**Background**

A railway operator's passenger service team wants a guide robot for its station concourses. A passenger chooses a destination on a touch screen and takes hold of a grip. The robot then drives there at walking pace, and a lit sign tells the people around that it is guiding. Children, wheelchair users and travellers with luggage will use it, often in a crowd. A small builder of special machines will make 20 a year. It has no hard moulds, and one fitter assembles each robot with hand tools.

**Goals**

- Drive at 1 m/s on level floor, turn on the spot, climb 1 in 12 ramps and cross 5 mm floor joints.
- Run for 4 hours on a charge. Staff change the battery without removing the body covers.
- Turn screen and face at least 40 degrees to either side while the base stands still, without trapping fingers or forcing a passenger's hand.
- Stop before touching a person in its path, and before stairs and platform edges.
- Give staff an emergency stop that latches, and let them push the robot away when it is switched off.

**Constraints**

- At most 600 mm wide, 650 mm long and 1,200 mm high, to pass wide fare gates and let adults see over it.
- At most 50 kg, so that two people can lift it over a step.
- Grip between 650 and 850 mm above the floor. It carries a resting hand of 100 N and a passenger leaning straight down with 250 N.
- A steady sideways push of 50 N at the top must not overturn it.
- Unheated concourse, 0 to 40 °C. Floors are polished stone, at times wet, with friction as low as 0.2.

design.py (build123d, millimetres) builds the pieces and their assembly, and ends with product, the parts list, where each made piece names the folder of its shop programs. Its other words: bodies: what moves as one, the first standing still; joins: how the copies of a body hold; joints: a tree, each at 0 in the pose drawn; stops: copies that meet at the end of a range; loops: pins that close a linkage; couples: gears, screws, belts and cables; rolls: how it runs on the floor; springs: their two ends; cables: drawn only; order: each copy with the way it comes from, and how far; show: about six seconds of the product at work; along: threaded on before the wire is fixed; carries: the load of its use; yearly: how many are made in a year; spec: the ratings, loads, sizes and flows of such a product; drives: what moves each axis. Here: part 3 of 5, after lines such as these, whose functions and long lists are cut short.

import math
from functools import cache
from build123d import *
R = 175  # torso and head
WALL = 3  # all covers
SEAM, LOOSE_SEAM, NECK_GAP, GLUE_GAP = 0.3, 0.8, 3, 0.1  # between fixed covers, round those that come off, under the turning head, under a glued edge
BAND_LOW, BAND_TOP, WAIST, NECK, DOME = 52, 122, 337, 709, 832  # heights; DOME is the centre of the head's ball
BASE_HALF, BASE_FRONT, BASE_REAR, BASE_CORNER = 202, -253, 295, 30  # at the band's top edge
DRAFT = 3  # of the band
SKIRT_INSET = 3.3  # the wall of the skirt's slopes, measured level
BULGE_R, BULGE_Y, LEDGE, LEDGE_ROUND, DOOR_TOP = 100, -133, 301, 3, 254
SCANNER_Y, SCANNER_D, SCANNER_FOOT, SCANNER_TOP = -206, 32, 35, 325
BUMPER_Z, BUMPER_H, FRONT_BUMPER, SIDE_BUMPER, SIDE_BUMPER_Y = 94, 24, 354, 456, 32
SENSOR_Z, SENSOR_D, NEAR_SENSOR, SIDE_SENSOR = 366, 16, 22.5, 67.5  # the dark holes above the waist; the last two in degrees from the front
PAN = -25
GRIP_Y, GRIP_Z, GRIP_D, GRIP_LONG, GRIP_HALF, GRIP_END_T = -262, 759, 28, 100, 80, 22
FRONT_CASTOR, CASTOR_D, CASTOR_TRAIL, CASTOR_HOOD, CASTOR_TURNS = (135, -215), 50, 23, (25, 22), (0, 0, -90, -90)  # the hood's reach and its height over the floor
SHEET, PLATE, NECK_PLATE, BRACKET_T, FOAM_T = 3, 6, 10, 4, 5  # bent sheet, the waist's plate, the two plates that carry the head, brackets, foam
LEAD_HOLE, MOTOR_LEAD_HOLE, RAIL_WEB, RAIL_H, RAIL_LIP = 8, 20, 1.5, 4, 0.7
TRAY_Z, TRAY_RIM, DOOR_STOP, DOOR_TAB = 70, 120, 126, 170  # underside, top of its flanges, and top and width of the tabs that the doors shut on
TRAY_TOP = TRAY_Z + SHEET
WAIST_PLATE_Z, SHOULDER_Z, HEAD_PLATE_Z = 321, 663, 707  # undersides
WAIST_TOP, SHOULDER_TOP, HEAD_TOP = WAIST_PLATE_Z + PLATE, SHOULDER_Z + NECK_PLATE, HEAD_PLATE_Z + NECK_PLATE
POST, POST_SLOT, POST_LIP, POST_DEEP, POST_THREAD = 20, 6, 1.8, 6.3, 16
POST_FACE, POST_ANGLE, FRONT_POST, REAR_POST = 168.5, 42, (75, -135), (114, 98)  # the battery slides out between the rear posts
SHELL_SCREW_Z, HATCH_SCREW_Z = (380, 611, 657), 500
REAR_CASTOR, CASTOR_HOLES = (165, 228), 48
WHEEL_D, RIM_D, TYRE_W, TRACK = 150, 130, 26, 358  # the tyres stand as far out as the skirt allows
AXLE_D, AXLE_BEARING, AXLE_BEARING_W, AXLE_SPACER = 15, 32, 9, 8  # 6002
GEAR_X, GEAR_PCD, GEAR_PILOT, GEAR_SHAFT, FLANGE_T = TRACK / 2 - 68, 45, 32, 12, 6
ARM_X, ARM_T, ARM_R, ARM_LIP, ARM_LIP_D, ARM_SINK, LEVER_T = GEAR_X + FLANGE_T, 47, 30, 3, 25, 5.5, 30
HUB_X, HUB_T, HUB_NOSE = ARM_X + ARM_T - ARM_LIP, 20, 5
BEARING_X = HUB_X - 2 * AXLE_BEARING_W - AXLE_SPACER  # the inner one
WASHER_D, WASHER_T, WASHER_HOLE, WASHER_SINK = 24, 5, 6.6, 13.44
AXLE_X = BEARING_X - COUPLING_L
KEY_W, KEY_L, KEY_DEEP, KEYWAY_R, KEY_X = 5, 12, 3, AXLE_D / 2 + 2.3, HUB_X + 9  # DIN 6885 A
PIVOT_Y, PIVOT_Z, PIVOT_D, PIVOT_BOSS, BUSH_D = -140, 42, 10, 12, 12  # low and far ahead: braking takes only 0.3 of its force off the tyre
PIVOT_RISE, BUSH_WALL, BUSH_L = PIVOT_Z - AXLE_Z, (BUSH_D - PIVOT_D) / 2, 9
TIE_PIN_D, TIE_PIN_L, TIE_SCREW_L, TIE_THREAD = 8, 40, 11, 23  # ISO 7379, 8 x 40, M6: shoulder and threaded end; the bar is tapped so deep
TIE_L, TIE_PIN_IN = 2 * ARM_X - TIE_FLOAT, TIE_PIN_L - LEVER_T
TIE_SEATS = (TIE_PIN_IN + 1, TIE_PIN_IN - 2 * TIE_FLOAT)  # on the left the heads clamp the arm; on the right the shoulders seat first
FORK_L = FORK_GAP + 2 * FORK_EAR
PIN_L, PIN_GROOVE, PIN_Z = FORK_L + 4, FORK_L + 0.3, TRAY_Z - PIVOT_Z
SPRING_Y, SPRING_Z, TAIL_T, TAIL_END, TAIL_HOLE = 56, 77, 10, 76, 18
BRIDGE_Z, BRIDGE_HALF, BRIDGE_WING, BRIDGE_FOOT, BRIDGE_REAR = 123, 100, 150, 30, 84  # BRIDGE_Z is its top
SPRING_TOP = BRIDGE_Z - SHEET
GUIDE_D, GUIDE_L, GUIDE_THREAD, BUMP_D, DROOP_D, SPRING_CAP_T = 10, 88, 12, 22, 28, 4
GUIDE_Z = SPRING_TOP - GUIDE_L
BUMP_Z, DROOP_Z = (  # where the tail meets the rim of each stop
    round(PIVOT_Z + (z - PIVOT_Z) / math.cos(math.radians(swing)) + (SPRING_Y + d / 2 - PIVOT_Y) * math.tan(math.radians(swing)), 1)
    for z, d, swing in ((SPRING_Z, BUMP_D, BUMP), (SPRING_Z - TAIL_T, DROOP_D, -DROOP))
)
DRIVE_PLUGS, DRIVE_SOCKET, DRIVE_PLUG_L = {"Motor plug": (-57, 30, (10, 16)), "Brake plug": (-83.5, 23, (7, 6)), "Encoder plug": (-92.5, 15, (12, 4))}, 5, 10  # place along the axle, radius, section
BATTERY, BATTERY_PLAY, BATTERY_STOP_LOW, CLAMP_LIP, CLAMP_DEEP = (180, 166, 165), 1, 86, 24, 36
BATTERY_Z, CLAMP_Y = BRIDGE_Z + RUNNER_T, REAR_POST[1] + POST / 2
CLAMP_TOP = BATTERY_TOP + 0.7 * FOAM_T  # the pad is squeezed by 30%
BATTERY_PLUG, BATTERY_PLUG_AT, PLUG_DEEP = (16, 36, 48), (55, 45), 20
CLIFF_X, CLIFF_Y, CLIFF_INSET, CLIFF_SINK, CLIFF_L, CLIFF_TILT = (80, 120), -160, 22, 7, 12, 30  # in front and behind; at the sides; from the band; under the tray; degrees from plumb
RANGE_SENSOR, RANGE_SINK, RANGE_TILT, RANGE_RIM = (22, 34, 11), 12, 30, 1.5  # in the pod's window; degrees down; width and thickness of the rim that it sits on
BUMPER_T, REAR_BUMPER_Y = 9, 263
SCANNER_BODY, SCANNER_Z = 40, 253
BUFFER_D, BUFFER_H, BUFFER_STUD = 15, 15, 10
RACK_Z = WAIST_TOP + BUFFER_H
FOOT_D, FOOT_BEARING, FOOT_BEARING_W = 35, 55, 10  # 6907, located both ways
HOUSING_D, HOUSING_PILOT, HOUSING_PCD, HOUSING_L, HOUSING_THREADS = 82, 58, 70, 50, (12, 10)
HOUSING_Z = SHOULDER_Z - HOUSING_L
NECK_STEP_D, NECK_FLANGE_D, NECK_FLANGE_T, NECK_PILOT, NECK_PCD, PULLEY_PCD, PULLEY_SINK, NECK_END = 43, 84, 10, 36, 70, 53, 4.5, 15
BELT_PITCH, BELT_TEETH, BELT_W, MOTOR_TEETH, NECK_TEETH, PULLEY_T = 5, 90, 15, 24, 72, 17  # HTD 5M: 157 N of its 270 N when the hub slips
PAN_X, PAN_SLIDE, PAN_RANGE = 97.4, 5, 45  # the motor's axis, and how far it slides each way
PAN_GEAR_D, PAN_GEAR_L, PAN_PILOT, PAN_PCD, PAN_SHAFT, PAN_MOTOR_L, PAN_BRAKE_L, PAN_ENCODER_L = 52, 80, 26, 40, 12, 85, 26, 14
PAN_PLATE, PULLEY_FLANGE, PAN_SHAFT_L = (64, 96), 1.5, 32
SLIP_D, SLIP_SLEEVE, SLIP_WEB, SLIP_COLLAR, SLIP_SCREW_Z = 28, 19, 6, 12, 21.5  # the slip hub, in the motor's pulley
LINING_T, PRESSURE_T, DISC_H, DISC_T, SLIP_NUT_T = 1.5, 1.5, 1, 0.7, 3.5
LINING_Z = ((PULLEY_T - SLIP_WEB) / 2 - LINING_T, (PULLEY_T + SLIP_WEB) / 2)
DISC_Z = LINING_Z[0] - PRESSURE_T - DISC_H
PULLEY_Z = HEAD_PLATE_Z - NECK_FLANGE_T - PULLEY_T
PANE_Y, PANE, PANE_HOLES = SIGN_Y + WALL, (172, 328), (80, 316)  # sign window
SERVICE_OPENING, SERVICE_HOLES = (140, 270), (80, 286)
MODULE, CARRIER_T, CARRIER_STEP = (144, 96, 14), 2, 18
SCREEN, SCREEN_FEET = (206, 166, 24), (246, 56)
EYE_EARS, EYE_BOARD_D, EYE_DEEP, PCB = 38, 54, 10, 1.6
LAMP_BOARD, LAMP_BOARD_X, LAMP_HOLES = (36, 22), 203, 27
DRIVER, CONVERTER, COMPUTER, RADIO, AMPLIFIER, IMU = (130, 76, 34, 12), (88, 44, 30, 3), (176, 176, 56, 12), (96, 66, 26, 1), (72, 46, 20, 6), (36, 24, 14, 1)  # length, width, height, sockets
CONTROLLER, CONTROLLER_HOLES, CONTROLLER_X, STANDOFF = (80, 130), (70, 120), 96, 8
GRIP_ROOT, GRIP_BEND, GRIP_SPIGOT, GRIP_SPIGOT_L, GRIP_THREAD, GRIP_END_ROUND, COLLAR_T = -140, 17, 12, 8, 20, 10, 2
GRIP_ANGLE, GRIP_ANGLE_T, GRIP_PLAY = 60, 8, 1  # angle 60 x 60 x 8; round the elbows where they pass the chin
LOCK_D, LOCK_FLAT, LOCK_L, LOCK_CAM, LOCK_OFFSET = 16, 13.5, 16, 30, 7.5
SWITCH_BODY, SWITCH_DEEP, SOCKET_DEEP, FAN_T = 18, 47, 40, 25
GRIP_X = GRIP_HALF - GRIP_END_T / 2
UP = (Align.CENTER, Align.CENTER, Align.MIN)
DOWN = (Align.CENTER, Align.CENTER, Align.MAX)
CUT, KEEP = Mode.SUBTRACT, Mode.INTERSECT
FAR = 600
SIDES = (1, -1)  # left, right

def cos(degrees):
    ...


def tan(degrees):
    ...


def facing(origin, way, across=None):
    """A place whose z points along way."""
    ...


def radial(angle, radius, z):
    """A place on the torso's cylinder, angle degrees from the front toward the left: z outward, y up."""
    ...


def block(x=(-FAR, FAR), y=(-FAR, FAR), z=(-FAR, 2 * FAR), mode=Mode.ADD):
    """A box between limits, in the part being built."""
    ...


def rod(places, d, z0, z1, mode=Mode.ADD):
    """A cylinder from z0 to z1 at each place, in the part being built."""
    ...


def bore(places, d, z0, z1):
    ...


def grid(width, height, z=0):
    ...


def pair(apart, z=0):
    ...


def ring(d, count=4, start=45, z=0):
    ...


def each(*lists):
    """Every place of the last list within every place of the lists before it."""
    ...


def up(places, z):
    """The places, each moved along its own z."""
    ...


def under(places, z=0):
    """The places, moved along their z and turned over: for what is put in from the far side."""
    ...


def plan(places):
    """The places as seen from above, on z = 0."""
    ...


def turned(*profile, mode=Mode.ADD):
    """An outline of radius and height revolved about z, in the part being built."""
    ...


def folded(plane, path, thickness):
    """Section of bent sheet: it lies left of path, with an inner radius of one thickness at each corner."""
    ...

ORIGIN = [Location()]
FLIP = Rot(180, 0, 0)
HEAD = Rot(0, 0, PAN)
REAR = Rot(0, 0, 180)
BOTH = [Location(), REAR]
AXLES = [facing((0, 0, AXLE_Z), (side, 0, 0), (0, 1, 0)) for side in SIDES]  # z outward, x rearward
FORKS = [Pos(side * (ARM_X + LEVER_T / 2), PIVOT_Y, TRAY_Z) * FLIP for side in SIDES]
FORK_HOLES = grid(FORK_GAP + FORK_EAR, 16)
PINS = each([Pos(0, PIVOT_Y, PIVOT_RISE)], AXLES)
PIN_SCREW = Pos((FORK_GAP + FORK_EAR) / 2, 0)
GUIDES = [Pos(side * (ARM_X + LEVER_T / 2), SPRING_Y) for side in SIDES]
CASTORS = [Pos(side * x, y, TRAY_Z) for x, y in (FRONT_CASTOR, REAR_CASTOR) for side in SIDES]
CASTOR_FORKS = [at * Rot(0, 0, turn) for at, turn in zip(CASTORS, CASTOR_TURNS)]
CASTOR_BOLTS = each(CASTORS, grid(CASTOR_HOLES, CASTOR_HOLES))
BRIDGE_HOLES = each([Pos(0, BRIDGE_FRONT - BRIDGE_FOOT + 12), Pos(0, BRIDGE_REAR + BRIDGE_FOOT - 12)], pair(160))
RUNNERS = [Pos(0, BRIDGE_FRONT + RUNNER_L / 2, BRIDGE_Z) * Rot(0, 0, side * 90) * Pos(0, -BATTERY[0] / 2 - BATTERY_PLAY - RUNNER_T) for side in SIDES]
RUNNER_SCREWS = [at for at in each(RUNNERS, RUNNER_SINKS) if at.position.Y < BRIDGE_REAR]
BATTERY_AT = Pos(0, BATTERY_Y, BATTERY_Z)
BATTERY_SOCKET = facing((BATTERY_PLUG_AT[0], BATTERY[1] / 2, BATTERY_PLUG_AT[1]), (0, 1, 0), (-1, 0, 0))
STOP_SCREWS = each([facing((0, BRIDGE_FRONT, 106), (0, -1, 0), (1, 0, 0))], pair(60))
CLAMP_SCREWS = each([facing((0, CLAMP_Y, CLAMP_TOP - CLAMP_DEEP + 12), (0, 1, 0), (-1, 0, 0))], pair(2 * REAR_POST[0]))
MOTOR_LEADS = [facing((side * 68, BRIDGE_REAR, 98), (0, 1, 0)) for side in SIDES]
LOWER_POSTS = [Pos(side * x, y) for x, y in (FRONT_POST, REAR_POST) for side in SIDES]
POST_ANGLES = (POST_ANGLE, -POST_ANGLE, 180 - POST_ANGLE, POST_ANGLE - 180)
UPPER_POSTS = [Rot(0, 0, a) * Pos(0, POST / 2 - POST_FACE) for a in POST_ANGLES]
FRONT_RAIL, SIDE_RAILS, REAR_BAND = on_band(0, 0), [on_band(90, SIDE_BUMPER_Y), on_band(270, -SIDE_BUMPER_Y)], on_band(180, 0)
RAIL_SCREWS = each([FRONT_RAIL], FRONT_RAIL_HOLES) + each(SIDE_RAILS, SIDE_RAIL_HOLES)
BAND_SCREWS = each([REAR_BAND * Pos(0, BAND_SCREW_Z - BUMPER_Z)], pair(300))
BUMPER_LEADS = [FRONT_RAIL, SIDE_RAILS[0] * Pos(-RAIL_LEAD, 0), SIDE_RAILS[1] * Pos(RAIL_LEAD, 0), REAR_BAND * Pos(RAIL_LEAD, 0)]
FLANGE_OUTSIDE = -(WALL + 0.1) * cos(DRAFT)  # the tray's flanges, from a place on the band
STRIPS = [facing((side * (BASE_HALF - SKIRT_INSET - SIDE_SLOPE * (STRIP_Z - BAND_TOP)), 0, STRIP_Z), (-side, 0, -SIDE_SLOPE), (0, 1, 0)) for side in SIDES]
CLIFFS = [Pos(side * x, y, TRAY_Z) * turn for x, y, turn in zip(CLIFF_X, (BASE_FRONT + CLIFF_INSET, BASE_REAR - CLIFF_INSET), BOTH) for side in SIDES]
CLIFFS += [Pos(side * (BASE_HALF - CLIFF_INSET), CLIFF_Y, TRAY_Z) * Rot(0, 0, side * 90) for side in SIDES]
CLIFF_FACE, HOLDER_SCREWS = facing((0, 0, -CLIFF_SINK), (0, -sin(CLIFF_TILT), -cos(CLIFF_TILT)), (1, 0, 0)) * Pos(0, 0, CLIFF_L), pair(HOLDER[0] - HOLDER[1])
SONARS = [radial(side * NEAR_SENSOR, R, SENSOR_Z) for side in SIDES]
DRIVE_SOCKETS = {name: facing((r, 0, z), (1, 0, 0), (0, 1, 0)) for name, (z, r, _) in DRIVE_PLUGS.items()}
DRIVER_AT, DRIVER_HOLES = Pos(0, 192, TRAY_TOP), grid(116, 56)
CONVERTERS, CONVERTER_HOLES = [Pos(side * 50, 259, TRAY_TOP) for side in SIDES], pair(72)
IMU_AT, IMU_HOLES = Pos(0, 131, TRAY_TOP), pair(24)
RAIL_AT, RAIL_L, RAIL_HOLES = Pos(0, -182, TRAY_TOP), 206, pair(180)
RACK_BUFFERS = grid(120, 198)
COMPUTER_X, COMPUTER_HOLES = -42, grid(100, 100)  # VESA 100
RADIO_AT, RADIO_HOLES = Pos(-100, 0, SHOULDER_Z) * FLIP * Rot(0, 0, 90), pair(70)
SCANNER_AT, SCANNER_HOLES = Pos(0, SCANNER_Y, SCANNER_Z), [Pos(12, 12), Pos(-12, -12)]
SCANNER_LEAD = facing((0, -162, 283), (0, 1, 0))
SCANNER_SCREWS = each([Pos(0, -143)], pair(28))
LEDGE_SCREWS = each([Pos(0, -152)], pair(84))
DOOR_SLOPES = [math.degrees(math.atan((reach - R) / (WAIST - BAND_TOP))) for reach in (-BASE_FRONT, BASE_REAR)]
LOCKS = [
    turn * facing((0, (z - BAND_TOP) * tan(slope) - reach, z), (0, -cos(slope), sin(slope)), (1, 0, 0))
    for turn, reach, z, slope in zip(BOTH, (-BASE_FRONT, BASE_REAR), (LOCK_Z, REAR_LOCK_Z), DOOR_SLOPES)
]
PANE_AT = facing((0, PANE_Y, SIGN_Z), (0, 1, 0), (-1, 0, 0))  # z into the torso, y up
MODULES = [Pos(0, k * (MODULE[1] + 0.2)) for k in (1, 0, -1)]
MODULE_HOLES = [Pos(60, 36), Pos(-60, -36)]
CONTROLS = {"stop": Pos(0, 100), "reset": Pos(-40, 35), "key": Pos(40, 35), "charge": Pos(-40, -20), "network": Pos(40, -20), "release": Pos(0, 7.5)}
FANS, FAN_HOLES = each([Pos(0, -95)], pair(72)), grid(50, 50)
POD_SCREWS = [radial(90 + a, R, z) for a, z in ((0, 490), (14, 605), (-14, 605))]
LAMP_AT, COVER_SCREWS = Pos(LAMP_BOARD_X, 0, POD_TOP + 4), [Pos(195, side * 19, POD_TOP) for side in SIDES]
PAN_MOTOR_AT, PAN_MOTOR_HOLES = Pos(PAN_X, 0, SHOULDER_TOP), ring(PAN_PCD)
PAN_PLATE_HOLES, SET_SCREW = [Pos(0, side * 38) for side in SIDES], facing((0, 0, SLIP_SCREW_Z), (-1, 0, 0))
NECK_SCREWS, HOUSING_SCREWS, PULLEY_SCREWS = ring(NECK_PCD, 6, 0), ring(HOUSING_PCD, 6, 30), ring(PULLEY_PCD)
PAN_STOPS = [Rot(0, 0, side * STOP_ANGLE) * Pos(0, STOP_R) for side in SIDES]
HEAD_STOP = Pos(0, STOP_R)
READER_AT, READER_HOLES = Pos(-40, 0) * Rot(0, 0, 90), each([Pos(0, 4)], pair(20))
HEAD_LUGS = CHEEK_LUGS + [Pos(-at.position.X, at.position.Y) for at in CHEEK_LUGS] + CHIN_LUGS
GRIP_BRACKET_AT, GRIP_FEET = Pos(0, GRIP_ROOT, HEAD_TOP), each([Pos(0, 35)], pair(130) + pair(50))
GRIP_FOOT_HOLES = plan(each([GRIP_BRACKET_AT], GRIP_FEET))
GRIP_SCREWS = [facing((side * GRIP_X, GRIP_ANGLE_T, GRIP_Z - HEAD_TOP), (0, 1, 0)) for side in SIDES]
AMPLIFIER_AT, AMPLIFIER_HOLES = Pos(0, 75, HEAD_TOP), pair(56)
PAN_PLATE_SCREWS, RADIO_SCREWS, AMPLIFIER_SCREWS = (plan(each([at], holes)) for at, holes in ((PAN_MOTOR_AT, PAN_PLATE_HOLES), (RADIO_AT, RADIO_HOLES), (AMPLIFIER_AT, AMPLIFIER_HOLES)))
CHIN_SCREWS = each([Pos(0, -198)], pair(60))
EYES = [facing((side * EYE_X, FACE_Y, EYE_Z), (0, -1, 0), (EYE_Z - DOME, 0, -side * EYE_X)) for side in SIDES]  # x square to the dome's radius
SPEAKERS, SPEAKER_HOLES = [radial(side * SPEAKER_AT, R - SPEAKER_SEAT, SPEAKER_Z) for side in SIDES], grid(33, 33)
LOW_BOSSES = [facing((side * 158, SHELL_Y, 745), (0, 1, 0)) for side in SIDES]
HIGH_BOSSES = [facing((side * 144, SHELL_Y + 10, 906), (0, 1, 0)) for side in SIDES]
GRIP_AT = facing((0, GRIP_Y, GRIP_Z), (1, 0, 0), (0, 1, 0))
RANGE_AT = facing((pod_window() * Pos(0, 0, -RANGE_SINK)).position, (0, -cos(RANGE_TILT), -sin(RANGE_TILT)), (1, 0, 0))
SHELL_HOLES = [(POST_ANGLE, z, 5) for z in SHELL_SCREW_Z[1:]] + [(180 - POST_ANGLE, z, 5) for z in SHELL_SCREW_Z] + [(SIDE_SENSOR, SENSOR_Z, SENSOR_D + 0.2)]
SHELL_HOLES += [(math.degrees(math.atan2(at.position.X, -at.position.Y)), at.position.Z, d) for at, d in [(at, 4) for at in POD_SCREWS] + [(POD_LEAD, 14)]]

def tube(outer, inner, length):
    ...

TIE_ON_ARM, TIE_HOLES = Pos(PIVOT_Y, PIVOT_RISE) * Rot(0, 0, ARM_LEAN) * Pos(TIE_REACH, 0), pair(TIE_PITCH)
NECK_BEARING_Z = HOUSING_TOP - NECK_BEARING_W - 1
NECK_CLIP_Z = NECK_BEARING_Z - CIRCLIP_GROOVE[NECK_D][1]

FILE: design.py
@cache
def make_bush():
    end = BUSH_WALL - BUSH_L
    with BuildPart() as bush:
        turned((PIVOT_D / 2, BUSH_WALL), (9, BUSH_WALL), (9, 0), (BUSH_D / 2, 0), (BUSH_D / 2, end + 0.6), (BUSH_D / 2 - 0.2, end), (PIVOT_D / 2, end))
    return bush.part


@cache
def make_cable_bush(hole, length):
    with BuildPart() as bush:
        r = hole / 2
        turned((r - 0.3, 1), (r + 1.5, 1), (r + 1.5, 0), (r, 0), (r, 0.3 - length), (r - 0.3, -length), (r - 0.8, -length), (r - 0.8, 0.5))
    return bush.part


@cache
def make_key():
    with BuildPart() as key:
        with BuildSketch(Plane.YZ):
            SlotOverall(KEY_L, KEY_W, rotation=90)
        extrude(amount=KEY_W)
    return key.part


@cache
def make_tie_screw():
    """Shoulder screw ISO 7379; its shoulder, f9, stands on z = 0."""
    r, top = TIE_PIN_D / 2 - 0.02, TIE_PIN_L + 5.5
    with BuildPart() as screw:
        turned((0, -TIE_SCREW_L), (2.4, -TIE_SCREW_L), (3, 0.6 - TIE_SCREW_L), (3, -2.6), (2.3, -2.6), (2.3, 0), (0, 0))  # thread and neck
        turned((0, 0), (r - 0.25, 0), (r, 0.25), (r, TIE_PIN_L), (6.5, TIE_PIN_L), (6.5, top - 0.5), (6, top), (0, top))  # shoulder and head
        with BuildSketch(Plane.XY.offset(top)):
            RegularPolygon(2, 6, major_radius=False)
        extrude(amount=-3.3, mode=CUT)
    return screw.part


@cache
def make_slot_nut():
    with BuildPart() as nut:
        with BuildSketch(Plane.XZ):
            Polygon((-5, 0), (-5, -1.3), (-3, -3.4), (3, -3.4), (5, -1.3), (5, 0), (2.9, 0), (2.9, 1), (-2.9, 1), (-2.9, 0), align=None)
        extrude(amount=5, both=True)
        bore(ORIGIN, 4, -5, 5)
    return nut.part


@cache
def make_standoff():
    with BuildPart() as standoff:
        with BuildSketch():
            RegularPolygon(2.75, 6, major_radius=False)
            Circle(1.5, mode=CUT)
        extrude(amount=STANDOFF)
    return standoff.part


@cache
def make_buffer():
    with BuildPart() as buffer:
        rod(ORIGIN, BUFFER_D, 0, BUFFER_H)
        rod(ORIGIN, 4, -BUFFER_STUD, BUFFER_H + BUFFER_STUD)
    return buffer.part


# ---------------------------------------------------------------- Bought units: wheels and drives
@cache
def make_castor_plate():
    with BuildPart() as plate:
        with BuildSketch():
            RectangleRounded(60, 60, 5)
        extrude(amount=-2)
        turned((0, -2), (14.5, -2), (18.5, -5.8), (4, -5.8), (4, -12.2), (6, -12.2), (4, -14), (0, -14))  # upper race and king pin
        bore(grid(CASTOR_HOLES, CASTOR_HOLES), 6.2, -2, 0)
    return plate.part


CASTOR_AXLE = facing((-CASTOR_TRAIL, 0, CASTOR_D / 2 - TRAY_Z), (0, 1, 0))


@cache
def make_castor_fork():
    (reach, hood), low = CASTOR_HOOD, CASTOR_D / 2 - TRAY_Z - 8
    with BuildPart() as fork:
        with BuildSketch(Plane.XZ) as side:
            Polygon((reach, -10), (-20, -10), (-CASTOR_TRAIL - 10, low), (-CASTOR_TRAIL + 6, low), (-CASTOR_TRAIL + 12, hood - TRAY_Z), (reach, hood - TRAY_Z), align=None)
            fillet(side.vertices().group_by(Axis.Y)[0], 5)
        extrude(amount=14.5, both=True)
        block((-FAR, reach - 2), (-12.5, 12.5), (-TRAY_Z, -12), CUT)
        turned((0, -6), (18.5, -6), (20, -10), (0, -10))  # lower race
        bore(ORIGIN, 8.2, -13, 0)
        rod([CASTOR_AXLE], 6, -14, 14)
        rod([CASTOR_AXLE, CASTOR_AXLE * FLIP], 10, 14, 18)
    return fork.part


@cache
def make_castor_wheel():
    with BuildPart() as wheel:
        Cylinder(CASTOR_D / 2, 20)
        fillet(wheel.edges().filter_by(GeomType.CIRCLE), 4)
        bore([Pos(), FLIP], 34, 5, 10)
        rod(ORIGIN, 14, -12.3, 12.3)
        bore(ORIGIN, 6.2, -13, 13)
    return wheel.part


@cache
def make_tyre():
    with BuildPart() as tyre:
        Cylinder(WHEEL_D / 2, TYRE_W)
        fillet(tyre.edges().filter_by(GeomType.CIRCLE), 5)
        Cylinder(RIM_D / 2, TYRE_W, mode=CUT)
    return tyre.part

@cache
def make_gearhead():
    with BuildPart() as gearhead:
        turned((0, -42), (27, -42), (27, -0.5), (26.5, 0), (GEAR_PILOT / 2 - 0.02, 0), (GEAR_PILOT / 2 - 0.02, 3), (GEAR_SHAFT / 2 + 0.05, 3), (GEAR_SHAFT / 2 + 0.05, -12), (0, -12))
        bore(ring(GEAR_PCD), 5, -10, 0)
    return gearhead.part


@cache
def make_gearhead_shaft():
    with BuildPart() as shaft:
        r = GEAR_SHAFT / 2 - 0.015
        turned((0, -11.9), (r, -11.9), (r, 18.5), (r - 0.5, 19), (0, 19))
        with BuildSketch(Plane.YZ), Locations((0, 12)):  # its key
            SlotOverall(12, 4, rotation=90)
        extrude(amount=r + 1.5)
    return shaft.part


def drive_socket(name):
    """The socket for that plug, in the part being built."""
    with Locations(DRIVE_SOCKETS[name]):
        Box(*DRIVE_PLUGS[name][2], DRIVE_SOCKET, align=DOWN, mode=CUT)


@cache
def make_drive_plug(name):
    """It stands in the tray's opening, where a hand reaches it from below."""
    with BuildPart() as plug:
        with Locations((0, 0, -DRIVE_SOCKET)):
            Box(*DRIVE_PLUGS[name][2], DRIVE_SOCKET + DRIVE_PLUG_L, align=UP)
    return plug.part


@cache
def make_wheel_motor():
    with BuildPart() as motor:
        turned((0, -72), (28, -72), (30, -70), (30, -44), (28, -42), (0, -42))
        drive_socket("Motor plug")
    return motor.part


@cache
def make_wheel_brake():
    with BuildPart() as brake:
        turned((0, -89), (23, -89), (23, -78), (21, -78), (21, -76), (23, -76), (23, -72), (0, -72))
        drive_socket("Brake plug")
    return brake.part


@cache
def make_wheel_encoder():
    with BuildPart() as encoder:
        turned((0, -97), (14, -97), (15, -96), (15, -89), (0, -89))
        drive_socket("Encoder plug")
    return encoder.part


@cache
def make_pan_gearbox():
    r, pilot, shaft = PAN_GEAR_D / 2, PAN_PILOT / 2, PAN_SHAFT / 2 + 0.05
    with BuildPart() as gearbox:
        turned((0, -PAN_GEAR_L), (r, -PAN_GEAR_L), (r, 0), (pilot, 0), (pilot, 3), (shaft, 3), (shaft, -18), (0, -18))
        bore(PAN_MOTOR_HOLES, 4, -10, 0)
    return gearbox.part


PAN_BRAKE_Z = -PAN_GEAR_L - PAN_MOTOR_L - PAN_BRAKE_L
PAN_END = PAN_BRAKE_Z - PAN_ENCODER_L


@cache
def make_pan_motor():
    with BuildPart() as motor:
        rod(ORIGIN, 42, -PAN_GEAR_L - PAN_MOTOR_L, -PAN_GEAR_L)
    return motor.part


@cache
def make_pan_brake():
    """With the encoder and the six-way plug on its tail."""
    with BuildPart() as brake:
        rod(ORIGIN, 38, PAN_BRAKE_Z, PAN_BRAKE_Z + PAN_BRAKE_L)
        rod(ORIGIN, 30, PAN_END, PAN_BRAKE_Z)
        block((-7.5, 7.5), (-9.5, -4.5), (PAN_END - 4.5, PAN_END))
    return brake.part


@cache
def make_pan_shaft():
    r = PAN_SHAFT / 2 - 0.01
    with BuildPart() as shaft:
        turned((0, -17.9), (r, -17.9), (r, PAN_SHAFT_L - 0.5), (r - 0.5, PAN_SHAFT_L), (0, PAN_SHAFT_L))
        with BuildSketch(Plane.YZ), Locations((0, PAN_SHAFT_L - 12)):  # its key, DIN 6885
            SlotOverall(20, 4, rotation=90)
        extrude(amount=r + 1.5)
    return shaft.part


PITCH_R = [teeth * BELT_PITCH / math.tau for teeth in (NECK_TEETH, MOTOR_TEETH)]
BELT_LEAN = math.asin((PITCH_R[0] - PITCH_R[1]) / PAN_X)
BELT_RUN = PAN_X * math.cos(BELT_LEAN)
BELT_LONG = 2 * BELT_RUN + PITCH_R[0] * (math.pi + 2 * BELT_LEAN) + PITCH_R[1] * (math.pi - 2 * BELT_LEAN)


def on_belt(s, out):
    """The point s along the pitch line, clockwise from where it leaves the neck's pulley, and out outside it."""
    big, small = PITCH_R
    start, wrap = math.pi / 2 - BELT_LEAN, small * (math.pi - 2 * BELT_LEAN)
    if s < BELT_RUN:
        x, r, angle, ahead = 0, big, start, s
    elif s < BELT_RUN + wrap:
        x, r, angle, ahead = PAN_X, small, start - (s - BELT_RUN) / small, 0
    elif s < 2 * BELT_RUN + wrap:
        x, r, angle, ahead = PAN_X, small, -start, s - BELT_RUN - wrap
    else:
        x, r, angle, ahead = 0, big, -start - (s - 2 * BELT_RUN - wrap) / big, 0
    return x + (r + out) * math.cos(angle) + ahead * math.sin(angle), (r + out) * math.sin(angle) - ahead * math.cos(angle)


@cache
def make_belt():
    pitch, back = BELT_LONG / BELT_TEETH, 1.17
    teeth = [on_belt((k + 0.5) * pitch + s, out) for k in range(BELT_TEETH) for s, out in ((-1.45, -0.53), (-0.85, -2.45), (0.85, -2.45), (1.45, -0.53))]
    (x0, y0), (x1, y1) = on_belt(0, back), on_belt(BELT_RUN, back)
    with BuildPart() as belt:
        with BuildSketch():
            with BuildLine():
                Line((x0, y0), (x1, y1))
                ThreePointArc((x1, y1), (PAN_X + PITCH_R[1] + back, 0), (x1, -y1))
                Line((x1, -y1), (x0, -y0))
                ThreePointArc((x0, -y0), (-PITCH_R[0] - back, 0), (x0, y0))
            make_face()
            Polygon(*teeth[::-1], align=None, mode=CUT)
        extrude(amount=BELT_W / 2, both=True)
    return belt.part


def pulley(teeth, first):
    """An HTD 5M pulley; its first groove lies at that angle."""
    r = teeth * BELT_PITCH / math.tau - 0.572
    with BuildPart() as wheel:
        with BuildSketch():
            Circle(r)
            with PolarLocations(r, teeth, first):
                Rectangle(4.32, 3.25, mode=CUT)
        extrude(amount=PULLEY_T)
    return wheel.part


@cache
def make_neck_pulley():
    """It has no flanges, so the slack belt slides on from above."""
    with BuildPart() as wheel:
        add(pulley(NECK_TEETH, 90 - math.degrees(BELT_LEAN) + 180 / NECK_TEETH - PAN))
        with BuildSketch(Plane.XY, Plane.XY.offset(PULLEY_T)):  # leaves a web between hub and rim
            Circle(50)
            Circle(31, mode=CUT)
        extrude(amount=4, both=True, mode=CUT)
        bore(ORIGIN, NECK_STEP_D, 0, PULLEY_T)
        bore(PULLEY_SCREWS, 4, 0, PULLEY_T)
    return wheel.part


@cache
def make_motor_pulley():
    with BuildPart() as wheel:
        add(pulley(MOTOR_TEETH, 90 - math.degrees(BELT_LEAN + (BELT_PITCH / 2 - BELT_RUN) / PITCH_R[1])))
        rod([FLIP, Pos(0, 0, PULLEY_T)], 42, 0, PULLEY_FLANGE)
        bore([Pos(), Pos(0, 0, PULLEY_T) * FLIP], SLIP_D + 0.6, -PULLEY_FLANGE, (PULLEY_T - SLIP_WEB) / 2)  # leaves the web that the linings grip
        bore(ORIGIN, SLIP_SLEEVE, 0, PULLEY_T)  # with its plain bush
    return wheel.part


@cache
def make_slip_hub():
    """Keyed on the pan shaft. Its nut and disc spring press two linings on the pulley's web with 420 N, so that the pulley slips at 3 N m."""
    collar = LINING_Z[1] + LINING_T
    with BuildPart() as hub:
        rod(ORIGIN, SLIP_SLEEVE, DISC_Z - SLIP_NUT_T, collar)
        rod(ORIGIN, SLIP_D, collar, collar + SLIP_COLLAR)
        bore(ORIGIN, PAN_SHAFT, -FAR, FAR)
        block((0, PAN_SHAFT / 2 + 1.8), (-2, 2), mode=CUT)  # DIN 6885
        for side in SIDES:  # flats that turn the pressure ring
            block(y=(side * (SLIP_SLEEVE / 2 - 1), side * FAR), z=(-FAR, LINING_Z[0] + 1), mode=CUT)
        bore([SET_SCREW], 4, 0, SLIP_D)
    return hub.part


@cache
def make_slip_lining():
    return tube(SLIP_D, SLIP_SLEEVE + 0.2, LINING_T)


@cache
def make_pressure_ring():
    with BuildPart() as washer:
        with BuildSketch() as hole:
            Circle(SLIP_SLEEVE / 2 + 0.1)
            Rectangle(SLIP_D, SLIP_SLEEVE - 2, mode=KEEP)
        rod(ORIGIN, SLIP_D, 0, PRESSURE_T)
        extrude(hole.sketch, PRESSURE_T, mode=CUT)
    return washer.part


@cache
def make_disc_spring():
    """As fitted; free, it stands 0.5 higher."""
    inner, outer = SLIP_SLEEVE / 2 + 0.1, SLIP_D / 2
    with BuildPart() as disc:
        turned((inner, 0), (inner + 0.5, 0), (outer, DISC_H - DISC_T), (outer, DISC_H), (outer - 0.5, DISC_H), (inner, DISC_T))
    return disc.part


@cache
def make_encoder_ring():
    return tube(54, FOOT_D, 10)


@cache
def make_encoder_reader():
    with BuildPart() as reader:
        block((-14, 14), (-12.5, 10), (-12, 0))
        bore(READER_HOLES, 3, -7, 0)
    return reader.part


# ---------------------------------------------------------------- Bought units: electrics
def sockets(length, width, height, count):
    """The floors of a boxed unit's sockets, in a row along one edge of its top."""
    return [Pos((k - (count - 1) / 2) * length / (count + 1), 8 - width / 2, height - 6) for k in range(count)]


def case(size, holes, thread=4, fins=0):
    """A boxed unit that stands on z = 0, with tapped holes in its base and sockets and cooling fins on top."""
    l, w, h, count = size
    with BuildPart() as unit:
        with BuildSketch():
            RectangleRounded(l, w, 3)
        extrude(amount=h)
        if fins:
            with Locations((0, 16, h)), GridLocations(l / (fins + 1), 0, fins, 1):
                Box(l / (fins + 1) / 2, w, 12, mode=CUT)
        if count:
            with Locations(*sockets(*size)):
                Box(8.5, 9, 6, align=UP, mode=CUT)
        bore(holes, thread, 0, 7)
    return unit.part


@cache
def make_battery():
    back = BATTERY[1] / 2
    with BuildPart() as battery:
        Box(*BATTERY, align=UP)
        fillet(battery.edges(), 4)
        block((-60, 60), (back, back + 40), (95, 110))  # handle
        block((-50, 50), (back, back + 30), mode=CUT)
        with Locations(BATTERY_SOCKET):
            Box(*BATTERY_PLUG[:2], PLUG_DEEP, align=DOWN, mode=CUT)
    return battery.part


@cache
def make_battery_plug():
    with BuildPart() as plug:
        with Locations((0, 0, -PLUG_DEEP)):
            Box(*BATTERY_PLUG, align=UP)
    return plug.part


@cache
def make_motor_driver():
    return case(DRIVER, DRIVER_HOLES, fins=11)


@cache
def make_converter():
    return case(CONVERTER, CONVERTER_HOLES, fins=8)


@cache
def make_inertial_sensor():
    return case(IMU, IMU_HOLES)


@cache
def make_computer():
    return case(COMPUTER, COMPUTER_HOLES, fins=15)


@cache
def make_radio():
    return case(RADIO, RADIO_HOLES)


@cache
def make_amplifier():
    return case(AMPLIFIER, AMPLIFIER_HOLES)


@cache
def make_din_rail():
    """EN 60715, 35 x 7.5."""
    with BuildPart() as hat:
        block((-RAIL_L / 2, RAIL_L / 2), (-13.5, 13.5), (0, 7.5))
        block((-RAIL_L / 2, RAIL_L / 2), (-17.5, 17.5), (6.5, 7.5))
        block(y=(-12.5, 12.5), z=(1, 8), mode=CUT)
        bore(RAIL_HOLES, 5.5, 0, 1)
    return hat.part


@cache
def make_rail_unit(width, height):
    """A unit that clips on the 35 mm rail."""
    with BuildPart() as unit:
        block((-width / 2, width / 2), (-36, 36), (7.5, height - 18))
        block((-width / 2, width / 2), (-22, 22), (7.5, height))
        block((-width / 2, width / 2), (-19, 19), (5, 7.5))
        block(y=(-17.5, 17.5), z=(6.5, 7.5), mode=CUT)
        block(y=(-17, 17), z=(4, 7), mode=CUT)
    return unit.part


@cache
def make_scanner():
    with BuildPart() as scanner:
        add(case((SCANNER_BODY, SCANNER_BODY, 43, 0), SCANNER_HOLES, 3))
        turned((0, 43), (SCANNER_FOOT / 2, 43), (SCANNER_FOOT / 2, LEDGE - SCANNER_Z + 4), (SCANNER_D / 2, LEDGE - SCANNER_Z + 7), (SCANNER_D / 2 - 1.5, SCANNER_TOP - SCANNER_Z - 2), (0, SCANNER_TOP - SCANNER_Z - 2))
    return scanner.part


@cache
def make_scanner_lid():
    with BuildPart() as lid:
        rod(ORIGIN, SCANNER_D - 2, -2, 0)
    return lid.part


@cache
def make_cliff_sensor():
    with BuildPart() as sensor:
        rod(ORIGIN, SENSOR_D, -CLIFF_L, 0)
        bore(ORIGIN, SENSOR_D - 4, -0.5, 0)
    return sensor.part


@cache
def make_bumper(length):
    with BuildPart() as strip:
        with BuildSketch(Plane.YZ) as section:
            with Locations((0, 6.6)):
                RectangleRounded(BUMPER_H, 5, 2.4)
            with Locations((0, 3.5)):
                Rectangle(BUMPER_H - 2 * (RAIL_WEB + RAIL_LIP), 4)
            foot = BUMPER_H / 2 - RAIL_WEB
            Polygon((RAIL_LIP - foot, RAIL_WEB), (foot - RAIL_LIP, RAIL_WEB), (foot, RAIL_H - 1), (-foot, RAIL_H - 1), align=None)  # barbs
            with Locations((0, 2.5)):
                Rectangle(9, 3.4, mode=CUT)  # room for screw heads and lead
        extrude(amount=length / 2, both=True)
    return strip.part


@cache
def make_rear_bumper():
    """A pliant safety edge, stuck round the tail and both its corners"""
    low, high, edge = BUMPER_Z - BUMPER_H / 2, BUMPER_Z + BUMPER_H / 2, 2.4

    def round_the_band(*levels):
        with BuildPart() as body:
            for z, out in levels:
                grow = (BAND_TOP - z) * tan(DRAFT) + out
                with BuildSketch(Plane.XY.offset(z)), Locations((0, (BASE_FRONT + BASE_REAR) / 2)):
                    RectangleRounded(2 * (BASE_HALF + grow), BASE_REAR - BASE_FRONT + 2 * grow, BASE_CORNER + grow)
            loft(ruled=True)
        return body.part

    with BuildPart() as strip:
        add(round_the_band((low, BUMPER_T - edge), (low + edge, BUMPER_T), (high - edge, BUMPER_T), (high, BUMPER_T - edge)))
        add(round_the_band((low, GLUE_GAP), (high, GLUE_GAP)), mode=CUT)
        block(y=(REAR_BUMPER_Y, FAR), mode=KEEP)
    return strip.part


@cache
def make_sonar():
    with BuildPart() as sonar:
        turned((0, -15), (SENSOR_D / 2, -15), (SENSOR_D / 2, 0), (SENSOR_D / 2 - 0.5, 0.5), (SENSOR_D / 2 - 2, 0.5), (SENSOR_D / 2 - 2, 0), (0, 0))
    return sonar.part


@cache
def make_range_sensor():
    with BuildPart() as sensor:
        Box(*RANGE_SENSOR, align=DOWN)
        bore([(0, 5), (0, -5)], 8, -1, 0)
    return sensor.part


@cache
def make_lock_barrel():
    with BuildPart() as barrel:
        rod(ORIGIN, LOCK_D, -LOCK_L, 0)
        block((-LOCK_FLAT / 2, LOCK_FLAT / 2), mode=KEEP)
        turned((0, 0), (9.5, 0), (9.5, 1.2), (8.7, 2), (0, 2))
        block((-1.1, 1.1), (-3.4, 3.4), (-14, 2), CUT)  # keyway
    return barrel.part


@cache
def make_lock_cam():
    """Cranked forward, to bear on the inside of the tray's flange."""
    root = -LOCK_L - 0.2
    with BuildPart() as cam:
        extrude(folded(Plane.YZ, [(6.5, root), (-11.5, root), (-11.5, root + LOCK_OFFSET), (-LOCK_CAM, root + LOCK_OFFSET)], 2), 6.5, both=True)
        rod(ORIGIN, 8, root - 5.5, -LOCK_L)
    return cam.part


@cache
def make_ring_nut(thread, across, thick):
    with BuildPart() as nut:
        with BuildSketch():
            RegularPolygon(across / 2, 6, major_radius=False)
            Circle(thread / 2, mode=CUT)
        extrude(amount=thick)
    return nut.part


@cache
def make_panel_unit(deep, rise, socket=0):
    """A button, switch or socket for a 22 mm hole; its collar seats on z = 0."""
    with BuildPart() as unit:
        turned((0, -deep), (10, -deep), (10, -14), (11, -14), (11, 0), (14.75, 0), (14.75, rise - 1), (13.75, rise), (0, rise))
        if deep == SWITCH_BODY:  # a square, on which the contacts clip
            block((-6, 6), (-6, 6), (-deep - 4, -deep))
        if socket:
            bore(ORIGIN, socket, -8, rise)
    return unit.part


@cache
def make_contacts():
    """Clips on a switch from behind the panel."""
    with BuildPart() as contacts:
        block((-10, 10), (-19, 19), (-SWITCH_DEEP, -SWITCH_BODY))
        block((-6, 6), (-6, 6), (-SWITCH_BODY - 4, 0), CUT)
    return contacts.part


@cache
def make_stop_head():
    with BuildPart() as head:
        rod(ORIGIN, 40, 20, 39)
        fillet(head.edges().group_by(Axis.Z)[-1], 9)
        rod(ORIGIN, 18, 11, 20)
    return head.part


@cache
def make_fan():
    with BuildPart() as fan:
        with BuildSketch():
            RectangleRounded(60, 60, 4)
            Circle(28.5, mode=CUT)
            Circle(15.5)
        extrude(amount=FAN_T)
        with PolarLocations(21.5, 3), Locations((0, 0, 1.2)):  # struts
            Box(15.5, 4, 2.4)
        with PolarLocations(20.5, 7), Locations(Location((0, 0, 14), (55, 0, 0))):  # blades
            Box(12.5, 18, 1)
        bore(FAN_HOLES, 4.3, 0, FAN_T)
    return fan.part


@cache
def make_sign_module():
    l, w, h = MODULE
    with BuildPart() as module:
        Box(l, w, h, align=DOWN)
        block((-40, 40), (-22, 22), (0, 8))  # its control board and plugs
        bore(MODULE_HOLES, 3, -7, 0)
    return module.part


@cache
def make_screen():
    l, w, h = SCREEN
    with BuildPart() as screen:
        block((-l / 2, l / 2), (-w / 2, w / 2), (8 - h, 0))
        block((-60, 60), (-55, 55), (-h, 0))
        block((-l / 2 + 4, l / 2 - 4), (-w / 2 + 4, w / 2 - 4), (-2, 0), CUT)
        bore(grid(75, 75), 4, -h, 8 - h)  # VESA 75
    return screen.part


@cache
def make_screen_glass():
    with BuildPart() as glass:
        Box(SCREEN[0] - 11, SCREEN[1] - 11, 2, align=DOWN)
    return glass.part


@cache
def make_speaker():
    with BuildPart() as speaker:
        with BuildSketch():
            RectangleRounded(40, 40, 4)
        extrude(amount=-1.5)
        turned((0, -1), (18, -1), (15, -8), (15, -18), (0, -18))
        turned((0, 0), (16.5, 0), (5, -5), (0, -3.5), mode=CUT)
        bore(SPEAKER_HOLES, 3.2, -2, 0)
    return speaker.part


@cache
def make_microphone():
    with BuildPart() as capsule:
        rod(ORIGIN, 9.7, -6.7, 0)
    return capsule.part


@cache
def make_camera():
    with BuildPart() as camera:
        turned((0, -26), (7, -26), (7, -2.5), (3.8, -2.5), (3.8, -0.5), (0, -0.5))
    return camera.part


# ---------------------------------------------------------------- Where every copy stands
def head(places):
    return each([HEAD], places)


FLANGE_INSIDE = FLANGE_OUTSIDE - SHEET
OUTER_BEARING_X = BEARING_X + AXLE_BEARING_W + AXLE_SPACER
PIN_HEAD_X = ARM_X + (LEVER_T + FORK_L) / 2
TIE_AT = AXLES[0] * TIE_ON_ARM * Pos(0, 0, ARM_X - TIE_L)
NECK_AT = Pos(0, 0, HOUSING_Z)
SERVICE_AT = REAR * PANE_AT * Pos(0, 0, -SHEET)
PANEL = {name: SERVICE_AT * at * Rot(0, 180, 0) for name, at in CONTROLS.items()}
POST_SCREWS = [radial(a, POST_FACE - POST_LIP, z) for z in SHELL_SCREW_Z for a in POST_ANGLES]
CONTROLLER_AT = Pos(CONTROLLER_X, 0, RACK_Z + SHEET + STANDOFF)
COMPUTER_AT = Pos(COMPUTER_X, 0, RACK_Z + SHEET) * Rot(0, 0, 90)
LAMPS = each(BOTH, [LAMP_AT])
HATCH_SCREWS = [radial(side * (180 - POST_ANGLE), POST_FACE, HATCH_SCREW_Z) for side in SIDES]
SHELL_BOSSES = head(LOW_BOSSES + HIGH_BOSSES)
PULLEY_AT = Pos(PAN_X, 0, PULLEY_Z)
RAIL_UNITS = {"Safety relay": (-69, 67.5, 84), "Contactor": (-12, 45, 76), "Breaker": (20, 18, 72), "Fuse block": (45, 30, 56)}  # place along the rail, width, height

AT = {
    "Chassis tray": ORIGIN,
    "Flange nut": under(RAIL_SCREWS + BAND_SCREWS, FLANGE_INSIDE),
    "Floor nut": under(BRIDGE_HOLES, TRAY_Z) + under(each([RAIL_AT], RAIL_HOLES), -SHEET),
    "Tray bush": under(BUMPER_LEADS, FLANGE_INSIDE),
    "Castor plate": CASTORS,
    "Castor fork": CASTOR_FORKS,
    "Castor wheel": each(CASTOR_FORKS, [CASTOR_AXLE]),
    "Castor bolt": up(CASTOR_BOLTS, SHEET),
    "Castor nut": under(CASTOR_BOLTS, -2),
    "Swing arm left": up(AXLES[:1], ARM_X),
    "Swing arm right": up(AXLES[1:], ARM_X),
    "Pivot bush": each(PINS, [Pos(0, 0, ARM_X + LEVER_T), Pos(0, 0, ARM_X) * FLIP]),
    "Pivot block": FORKS,
    "Pivot pin": up(PINS, PIN_HEAD_X),
    "Pivot circlip": up(PINS, PIN_HEAD_X - PIN_GROOVE - 1.05),
    "Pin screw": up(each(FORKS, [PIN_SCREW]), PIN_Z + PIVOT_D / 2 - 0.02 + 6),
    "Pivot screw": under(each(FORKS, FORK_HOLES), -SHEET),
    "Axle bearing inner ring": each(AXLES, [Pos(0, 0, OUTER_BEARING_X), Pos(0, 0, BEARING_X)]),
    "Axle bearing outer ring": each(AXLES, [Pos(0, 0, OUTER_BEARING_X), Pos(0, 0, BEARING_X)]),
    "Axle spacer": up(AXLES, BEARING_X + AXLE_BEARING_W),
    "Axle": up(AXLES, AXLE_X),
    "Axle key": each(AXLES, [Pos(AXLE_D / 2 - KEY_DEEP, 0, KEY_X)]),
    "Motor flange": up(AXLES, GEAR_X),
    "Gearhead": up(AXLES, GEAR_X),
    "Gearhead shaft": up(AXLES, GEAR_X),
    "Wheel motor": up(AXLES, GEAR_X),
    "Wheel brake": up(AXLES, GEAR_X),
    "Wheel encoder": up(AXLES, GEAR_X),
    **{name: each(up(AXLES, GEAR_X), [at]) for name, at in DRIVE_SOCKETS.items()},
    "Gearhead screw": each(AXLES, ring(GEAR_PCD, z=ARM_X + ARM_T - ARM_SINK)),
    "Wheel centre": up(AXLES, HUB_X),
    "Tyre": up(AXLES, TRACK / 2),
    "Wheel washer": up(AXLES, HUB_X + HUB_T),
    "Wheel screw": up(AXLES, HUB_X + HUB_T + WASHER_T),
    "Tie bar": [TIE_AT],
    "Tie screw": each([TIE_AT], up(TIE_HOLES, TIE_L - TIE_PIN_IN) + under(TIE_HOLES, TIE_SEATS[1])),
    "Droop stop": up(GUIDES, GUIDE_Z),
    "Spring guide": up(GUIDES, GUIDE_Z),
    "Wheel spring": up(GUIDES, SPRING_Z),
    "Bump stop": up(GUIDES, BUMP_Z),
    "Spring cap": up(GUIDES, GUIDE_Z - SPRING_CAP_T),
    "Spring bolt": up(GUIDES, BRIDGE_Z),
    "Droop screw": under(GUIDES, GUIDE_Z - SPRING_CAP_T),
    "Motor driver": [DRIVER_AT],
    "Converter 12 V": CONVERTERS[:1],
    "Converter 5 V": CONVERTERS[1:],
    "Inertial sensor": [IMU_AT],
    "Unit screw": under(each([DRIVER_AT], DRIVER_HOLES) + each(CONVERTERS, CONVERTER_HOLES) + each([IMU_AT], IMU_HOLES), -SHEET),
    "Cliff holder": CLIFFS,
    "Cliff sensor": each(CLIFFS, [CLIFF_FACE]),
    "Holder screw": up(each(CLIFFS, HOLDER_SCREWS), SHEET),
    "DIN rail": [RAIL_AT],
    "DIN rail screw": up(each([RAIL_AT], RAIL_HOLES), 1),
    **{name: [RAIL_AT * Pos(x, 0)] for name, (x, _, _) in RAIL_UNITS.items()},
    "Battery bridge": ORIGIN,
    "Bridge nut": under(STOP_SCREWS, -SHEET),
    "Runner nut": under(plan(RUNNER_SCREWS), SPRING_TOP),
    "Bridge bush": MOTOR_LEADS,
    "Bridge screw": up(BRIDGE_HOLES, TRAY_TOP + SHEET),
    "Battery runner": RUNNERS,
    "Runner screw": RUNNER_SCREWS,
    "Battery stop": ORIGIN,
    "Battery stop screw": up(STOP_SCREWS, SHEET),
    "Battery": [BATTERY_AT],
    "Battery plug": [BATTERY_AT * BATTERY_SOCKET],
    "Battery clamp": ORIGIN,
    "Battery pad": [Pos(0, CLAMP_Y - CLAMP_LIP / 2 - 2, CLAMP_TOP - FOAM_T)],
    "Clamp screw": up(CLAMP_SCREWS, SHEET),
    "Clamp slot nut": up(CLAMP_SCREWS, -POST_LIP),
    "Lower post": up(LOWER_POSTS, TRAY_TOP),
    "Tray screw": under(LOWER_POSTS, TRAY_Z),
    "Waist plate": up(ORIGIN, WAIST_PLATE_Z),
    "Waist screw": up(LOWER_POSTS, WAIST_TOP),
    "Loom grommet left": up(ORIGIN, WAIST_TOP),
    "Loom grommet right": up(ORIGIN, WAIST_TOP),
    "Upper post": up(UPPER_POSTS, WAIST_TOP),
    "Upper post screw": under(UPPER_POSTS, WAIST_PLATE_Z),
    "Slot nut": POST_SCREWS,
    "Hatch slot nut": up(HATCH_SCREWS, -POST_LIP),
    "Scanner bracket": ORIGIN,

    "Scanner bracket screw": under(SCANNER_SCREWS, WAIST_PLATE_Z - BRACKET_T),
    "Scanner bush": [SCANNER_LEAD],
    "Laser scanner": [SCANNER_AT],
    "Scanner lid": [Pos(0, SCANNER_Y, SCANNER_TOP)],
    "Scanner screw": under(each([SCANNER_AT], SCANNER_HOLES), -BRACKET_T),
    "Tray buffer": up(RACK_BUFFERS, WAIST_TOP),
    "Electronics tray": up(ORIGIN, RACK_Z),
    "Buffer nut": up(RACK_BUFFERS, RACK_Z + SHEET),
    "Computer": [COMPUTER_AT],
    "Computer screw": under(each([COMPUTER_AT], COMPUTER_HOLES), -SHEET),
    "Standoff": each([CONTROLLER_AT], grid(*CONTROLLER_HOLES, -STANDOFF)),
    "Standoff screw": under(each([CONTROLLER_AT], grid(*CONTROLLER_HOLES)), -STANDOFF - SHEET),
    "Controller board": [CONTROLLER_AT],
    "Controller screw": each([CONTROLLER_AT], grid(*CONTROLLER_HOLES, PCB)),
    "Skirt front": ORIGIN,
    "Seam strip": up(STRIPS, GLUE_GAP),
    "Skirt rear": ORIGIN,
    "Front rail": [FRONT_RAIL],
    "Side rail": SIDE_RAILS,
    "Skirt screw": up(RAIL_SCREWS, RAIL_WEB) + BAND_SCREWS,
    "Front bumper": [FRONT_RAIL],
    "Side bumper": SIDE_RAILS,
    "Rear bumper": ORIGIN,
    "Door": ORIGIN,
    "Battery door": ORIGIN,
    "Lock barrel": LOCKS,
    "Lock cam": LOCKS,
    "Lock nut": [at * Pos(0, 0, -SKIRT_INSET * cos(slope)) * FLIP for at, slope in zip(LOCKS, DOOR_SLOPES)],
    "Scanner ledge": ORIGIN,
    "Ledge screw": up(LEDGE_SCREWS, WAIST_TOP + 4),
    "Shoulder plate": up(ORIGIN, SHOULDER_Z),
    "Shoulder screw": up(UPPER_POSTS, SHOULDER_TOP),
    "Radio": [RADIO_AT],
    "Radio screw": under(each([RADIO_AT], RADIO_HOLES), -NECK_PLATE),
    "Neck housing": [NECK_AT],
    "Housing screw": up(HOUSING_SCREWS, SHOULDER_TOP),
    "Neck bearing inner ring": up([NECK_AT], NECK_BEARING_Z),
    "Neck bearing outer ring": up([NECK_AT], NECK_BEARING_Z),
    "Lower neck bearing inner ring": [NECK_AT],
    "Lower neck bearing outer ring": [NECK_AT],
    "Neck shaft": head([NECK_AT]),
    "Neck circlip": up([NECK_AT], -1.5),
    "Upper neck circlip": up([NECK_AT], NECK_CLIP_Z),
    "Bearing retainer": up([NECK_AT], -SHEET),
    "Retainer screw": under(ring(HOUSING_PCD), HOUSING_Z - SHEET),
    "Encoder ring": up([NECK_AT], -NECK_END),
    "Encoder reader": up([READER_AT], HOUSING_Z - SHEET),
    "Reader screw": up(each([READER_AT], READER_HOLES), HOUSING_Z),
    "Neck pulley": head([Pos(0, 0, PULLEY_Z)]),
    "Pulley screw": head(up(PULLEY_SCREWS, HEAD_PLATE_Z - PULLEY_SINK)),
    "Pan gearbox": [PAN_MOTOR_AT],
    "Pan motor": [PAN_MOTOR_AT],
    "Pan brake": [PAN_MOTOR_AT],
    "Pan shaft": [PAN_MOTOR_AT],
    "Pan motor plate": [PAN_MOTOR_AT],
    "Pan motor screw": up(each([PAN_MOTOR_AT], PAN_MOTOR_HOLES), BRACKET_T),
    "Pan plate washer": up(PAN_PLATE_SCREWS, SHOULDER_TOP + BRACKET_T),
    "Pan plate screw": up(PAN_PLATE_SCREWS, SHOULDER_TOP + BRACKET_T + 1),
    "Motor pulley": [PULLEY_AT],
    "Slip hub": [PULLEY_AT],
    "Slip lining": [PULLEY_AT * Pos(0, 0, z) for z in LINING_Z],
    "Pressure ring": up([PULLEY_AT], DISC_Z + DISC_H),
    "Disc spring": up([PULLEY_AT], DISC_Z),
    "Slip nut": up([PULLEY_AT], DISC_Z - SLIP_NUT_T),
    "Set screw": up([PULLEY_AT * SET_SCREW], PAN_SHAFT / 2 + 8),
    "Belt": [Pos(0, 0, PULLEY_Z + PULLEY_T / 2)],
    "Stop post": up(PAN_STOPS, SHOULDER_TOP),
    "Stop sleeve": up(PAN_STOPS, SHOULDER_TOP),
    "Stop screw": under(PAN_STOPS, SHOULDER_Z),
    "Sign surround": ORIGIN,
    "Sign window": [PANE_AT],
    "Sign carrier": up([PANE_AT], WALL),
    "Sign module": up(each([PANE_AT], MODULES), WALL + CARRIER_STEP),
    "Module screw": up(each([PANE_AT], MODULES, MODULE_HOLES), WALL + CARRIER_STEP + CARRIER_T),
    "Sign screw": each([PANE_AT], grid(*PANE_HOLES, WALL + CARRIER_T)),
    "Wing screw": [radial(side * POST_ANGLE, R - WALL - 0.1, SHELL_SCREW_Z[0]) for side in SIDES],
    "Rear hatch": [REAR],
    "Hatch screw": up(HATCH_SCREWS, R - WALL - 0.1 - POST_FACE),
    "Service insert": under(each([SERVICE_AT], grid(*SERVICE_HOLES)), SHEET),
    "Service plate": [SERVICE_AT],
    "Service screw": under(each([SERVICE_AT], grid(*SERVICE_HOLES))),
    "Fan": up(each([SERVICE_AT], FANS), SHEET),
    "Fan screw": under(each([SERVICE_AT], FANS, FAN_HOLES)),
    "Emergency stop": [PANEL["stop"]],
    "Emergency stop head": [PANEL["stop"]],
    "Emergency stop contacts": [PANEL["stop"]],
    "Reset button": [PANEL["reset"]],
    "Reset contacts": [PANEL["reset"]],
    "Key switch": [PANEL["key"]],
    "Key contacts": [PANEL["key"]],
    "Charge socket": [PANEL["charge"]],
    "Network socket": [PANEL["network"]],
    "Brake release": [PANEL["release"]],
    "Release contacts": [PANEL["release"]],
    "Panel nut": under(list(PANEL.values()), -SHEET),
    "Sonar": each(BOTH, SONARS),
    "Side sonar": [radial(side * SIDE_SENSOR, R, SENSOR_Z) for side in SIDES],
    "Torso shell left": ORIGIN,
    "Torso shell right": ORIGIN,
    "Shell screw": [radial(side * a, R, z) for side in SIDES for a, z, _ in SHELL_HOLES[:5]],
    "Pod left": ORIGIN,
    "Pod right": ORIGIN,
    "Pod screw": under(each(BOTH, POD_SCREWS), -WALL - 0.04),  # the rim of the head bears on the hollow side of the shell
    "Range sensor": [RANGE_AT],
    "Lamp board": LAMPS,
    "Lamp screw": each(LAMPS, pair(LAMP_HOLES, PCB)),
    "Lamp cover": BOTH,
    "Cover screw": under(each(BOTH, COVER_SCREWS), -WALL),
    "Head plate": head([Pos(0, 0, HEAD_PLATE_Z)]),
    "Head plate screw": head(up(NECK_SCREWS, HEAD_TOP)),
    "Neck bush": under([NECK_AT], -NECK_END),
    "Neck grommet": head([Pos(0, 0, HEAD_TOP)]),
    "Head stop": head(under([HEAD_STOP], HEAD_PLATE_Z)),
    "Head stop screw": head(up([HEAD_STOP], HEAD_TOP)),
    "Amplifier": head([AMPLIFIER_AT]),
    "Amplifier screw": head(under(each([AMPLIFIER_AT], AMPLIFIER_HOLES), -NECK_PLATE)),
    "Grip bracket": head([GRIP_BRACKET_AT]),
    "Grip bracket screw": head(up(GRIP_FOOT_HOLES, HEAD_TOP + GRIP_ANGLE_T)),
    "Grip end": head([Pos(side * (GRIP_X - GRIP_BEND), GRIP_Y, GRIP_Z) * Rot(0, 90 - 90 * side, 0) for side in SIDES]),
    "Grip screw": head(each([GRIP_BRACKET_AT], GRIP_SCREWS)),
    "Grip bar": head([GRIP_AT]),
    "Grip sleeve": head(up([GRIP_AT], -GRIP_LONG / 2)),
    "Grip collar": head(up([GRIP_AT], GRIP_LONG / 2) + up([GRIP_AT], -GRIP_LONG / 2 - COLLAR_T)),
    "Chin": [HEAD],
    "Chin screw": head(under(CHIN_SCREWS, GRIP_Z - 4)),
    "Cheek left": [HEAD],
    "Cheek right": [HEAD],
    "Lug screw": head(up(HEAD_LUGS, HEAD_TOP + 5)),
    "Speaker": head(SPEAKERS),
    "Speaker screw": head(under(each(SPEAKERS, SPEAKER_HOLES), -1.5)),
    "Face panel": [HEAD],
    "Eye lens": head(up(EYES, -WALL)),
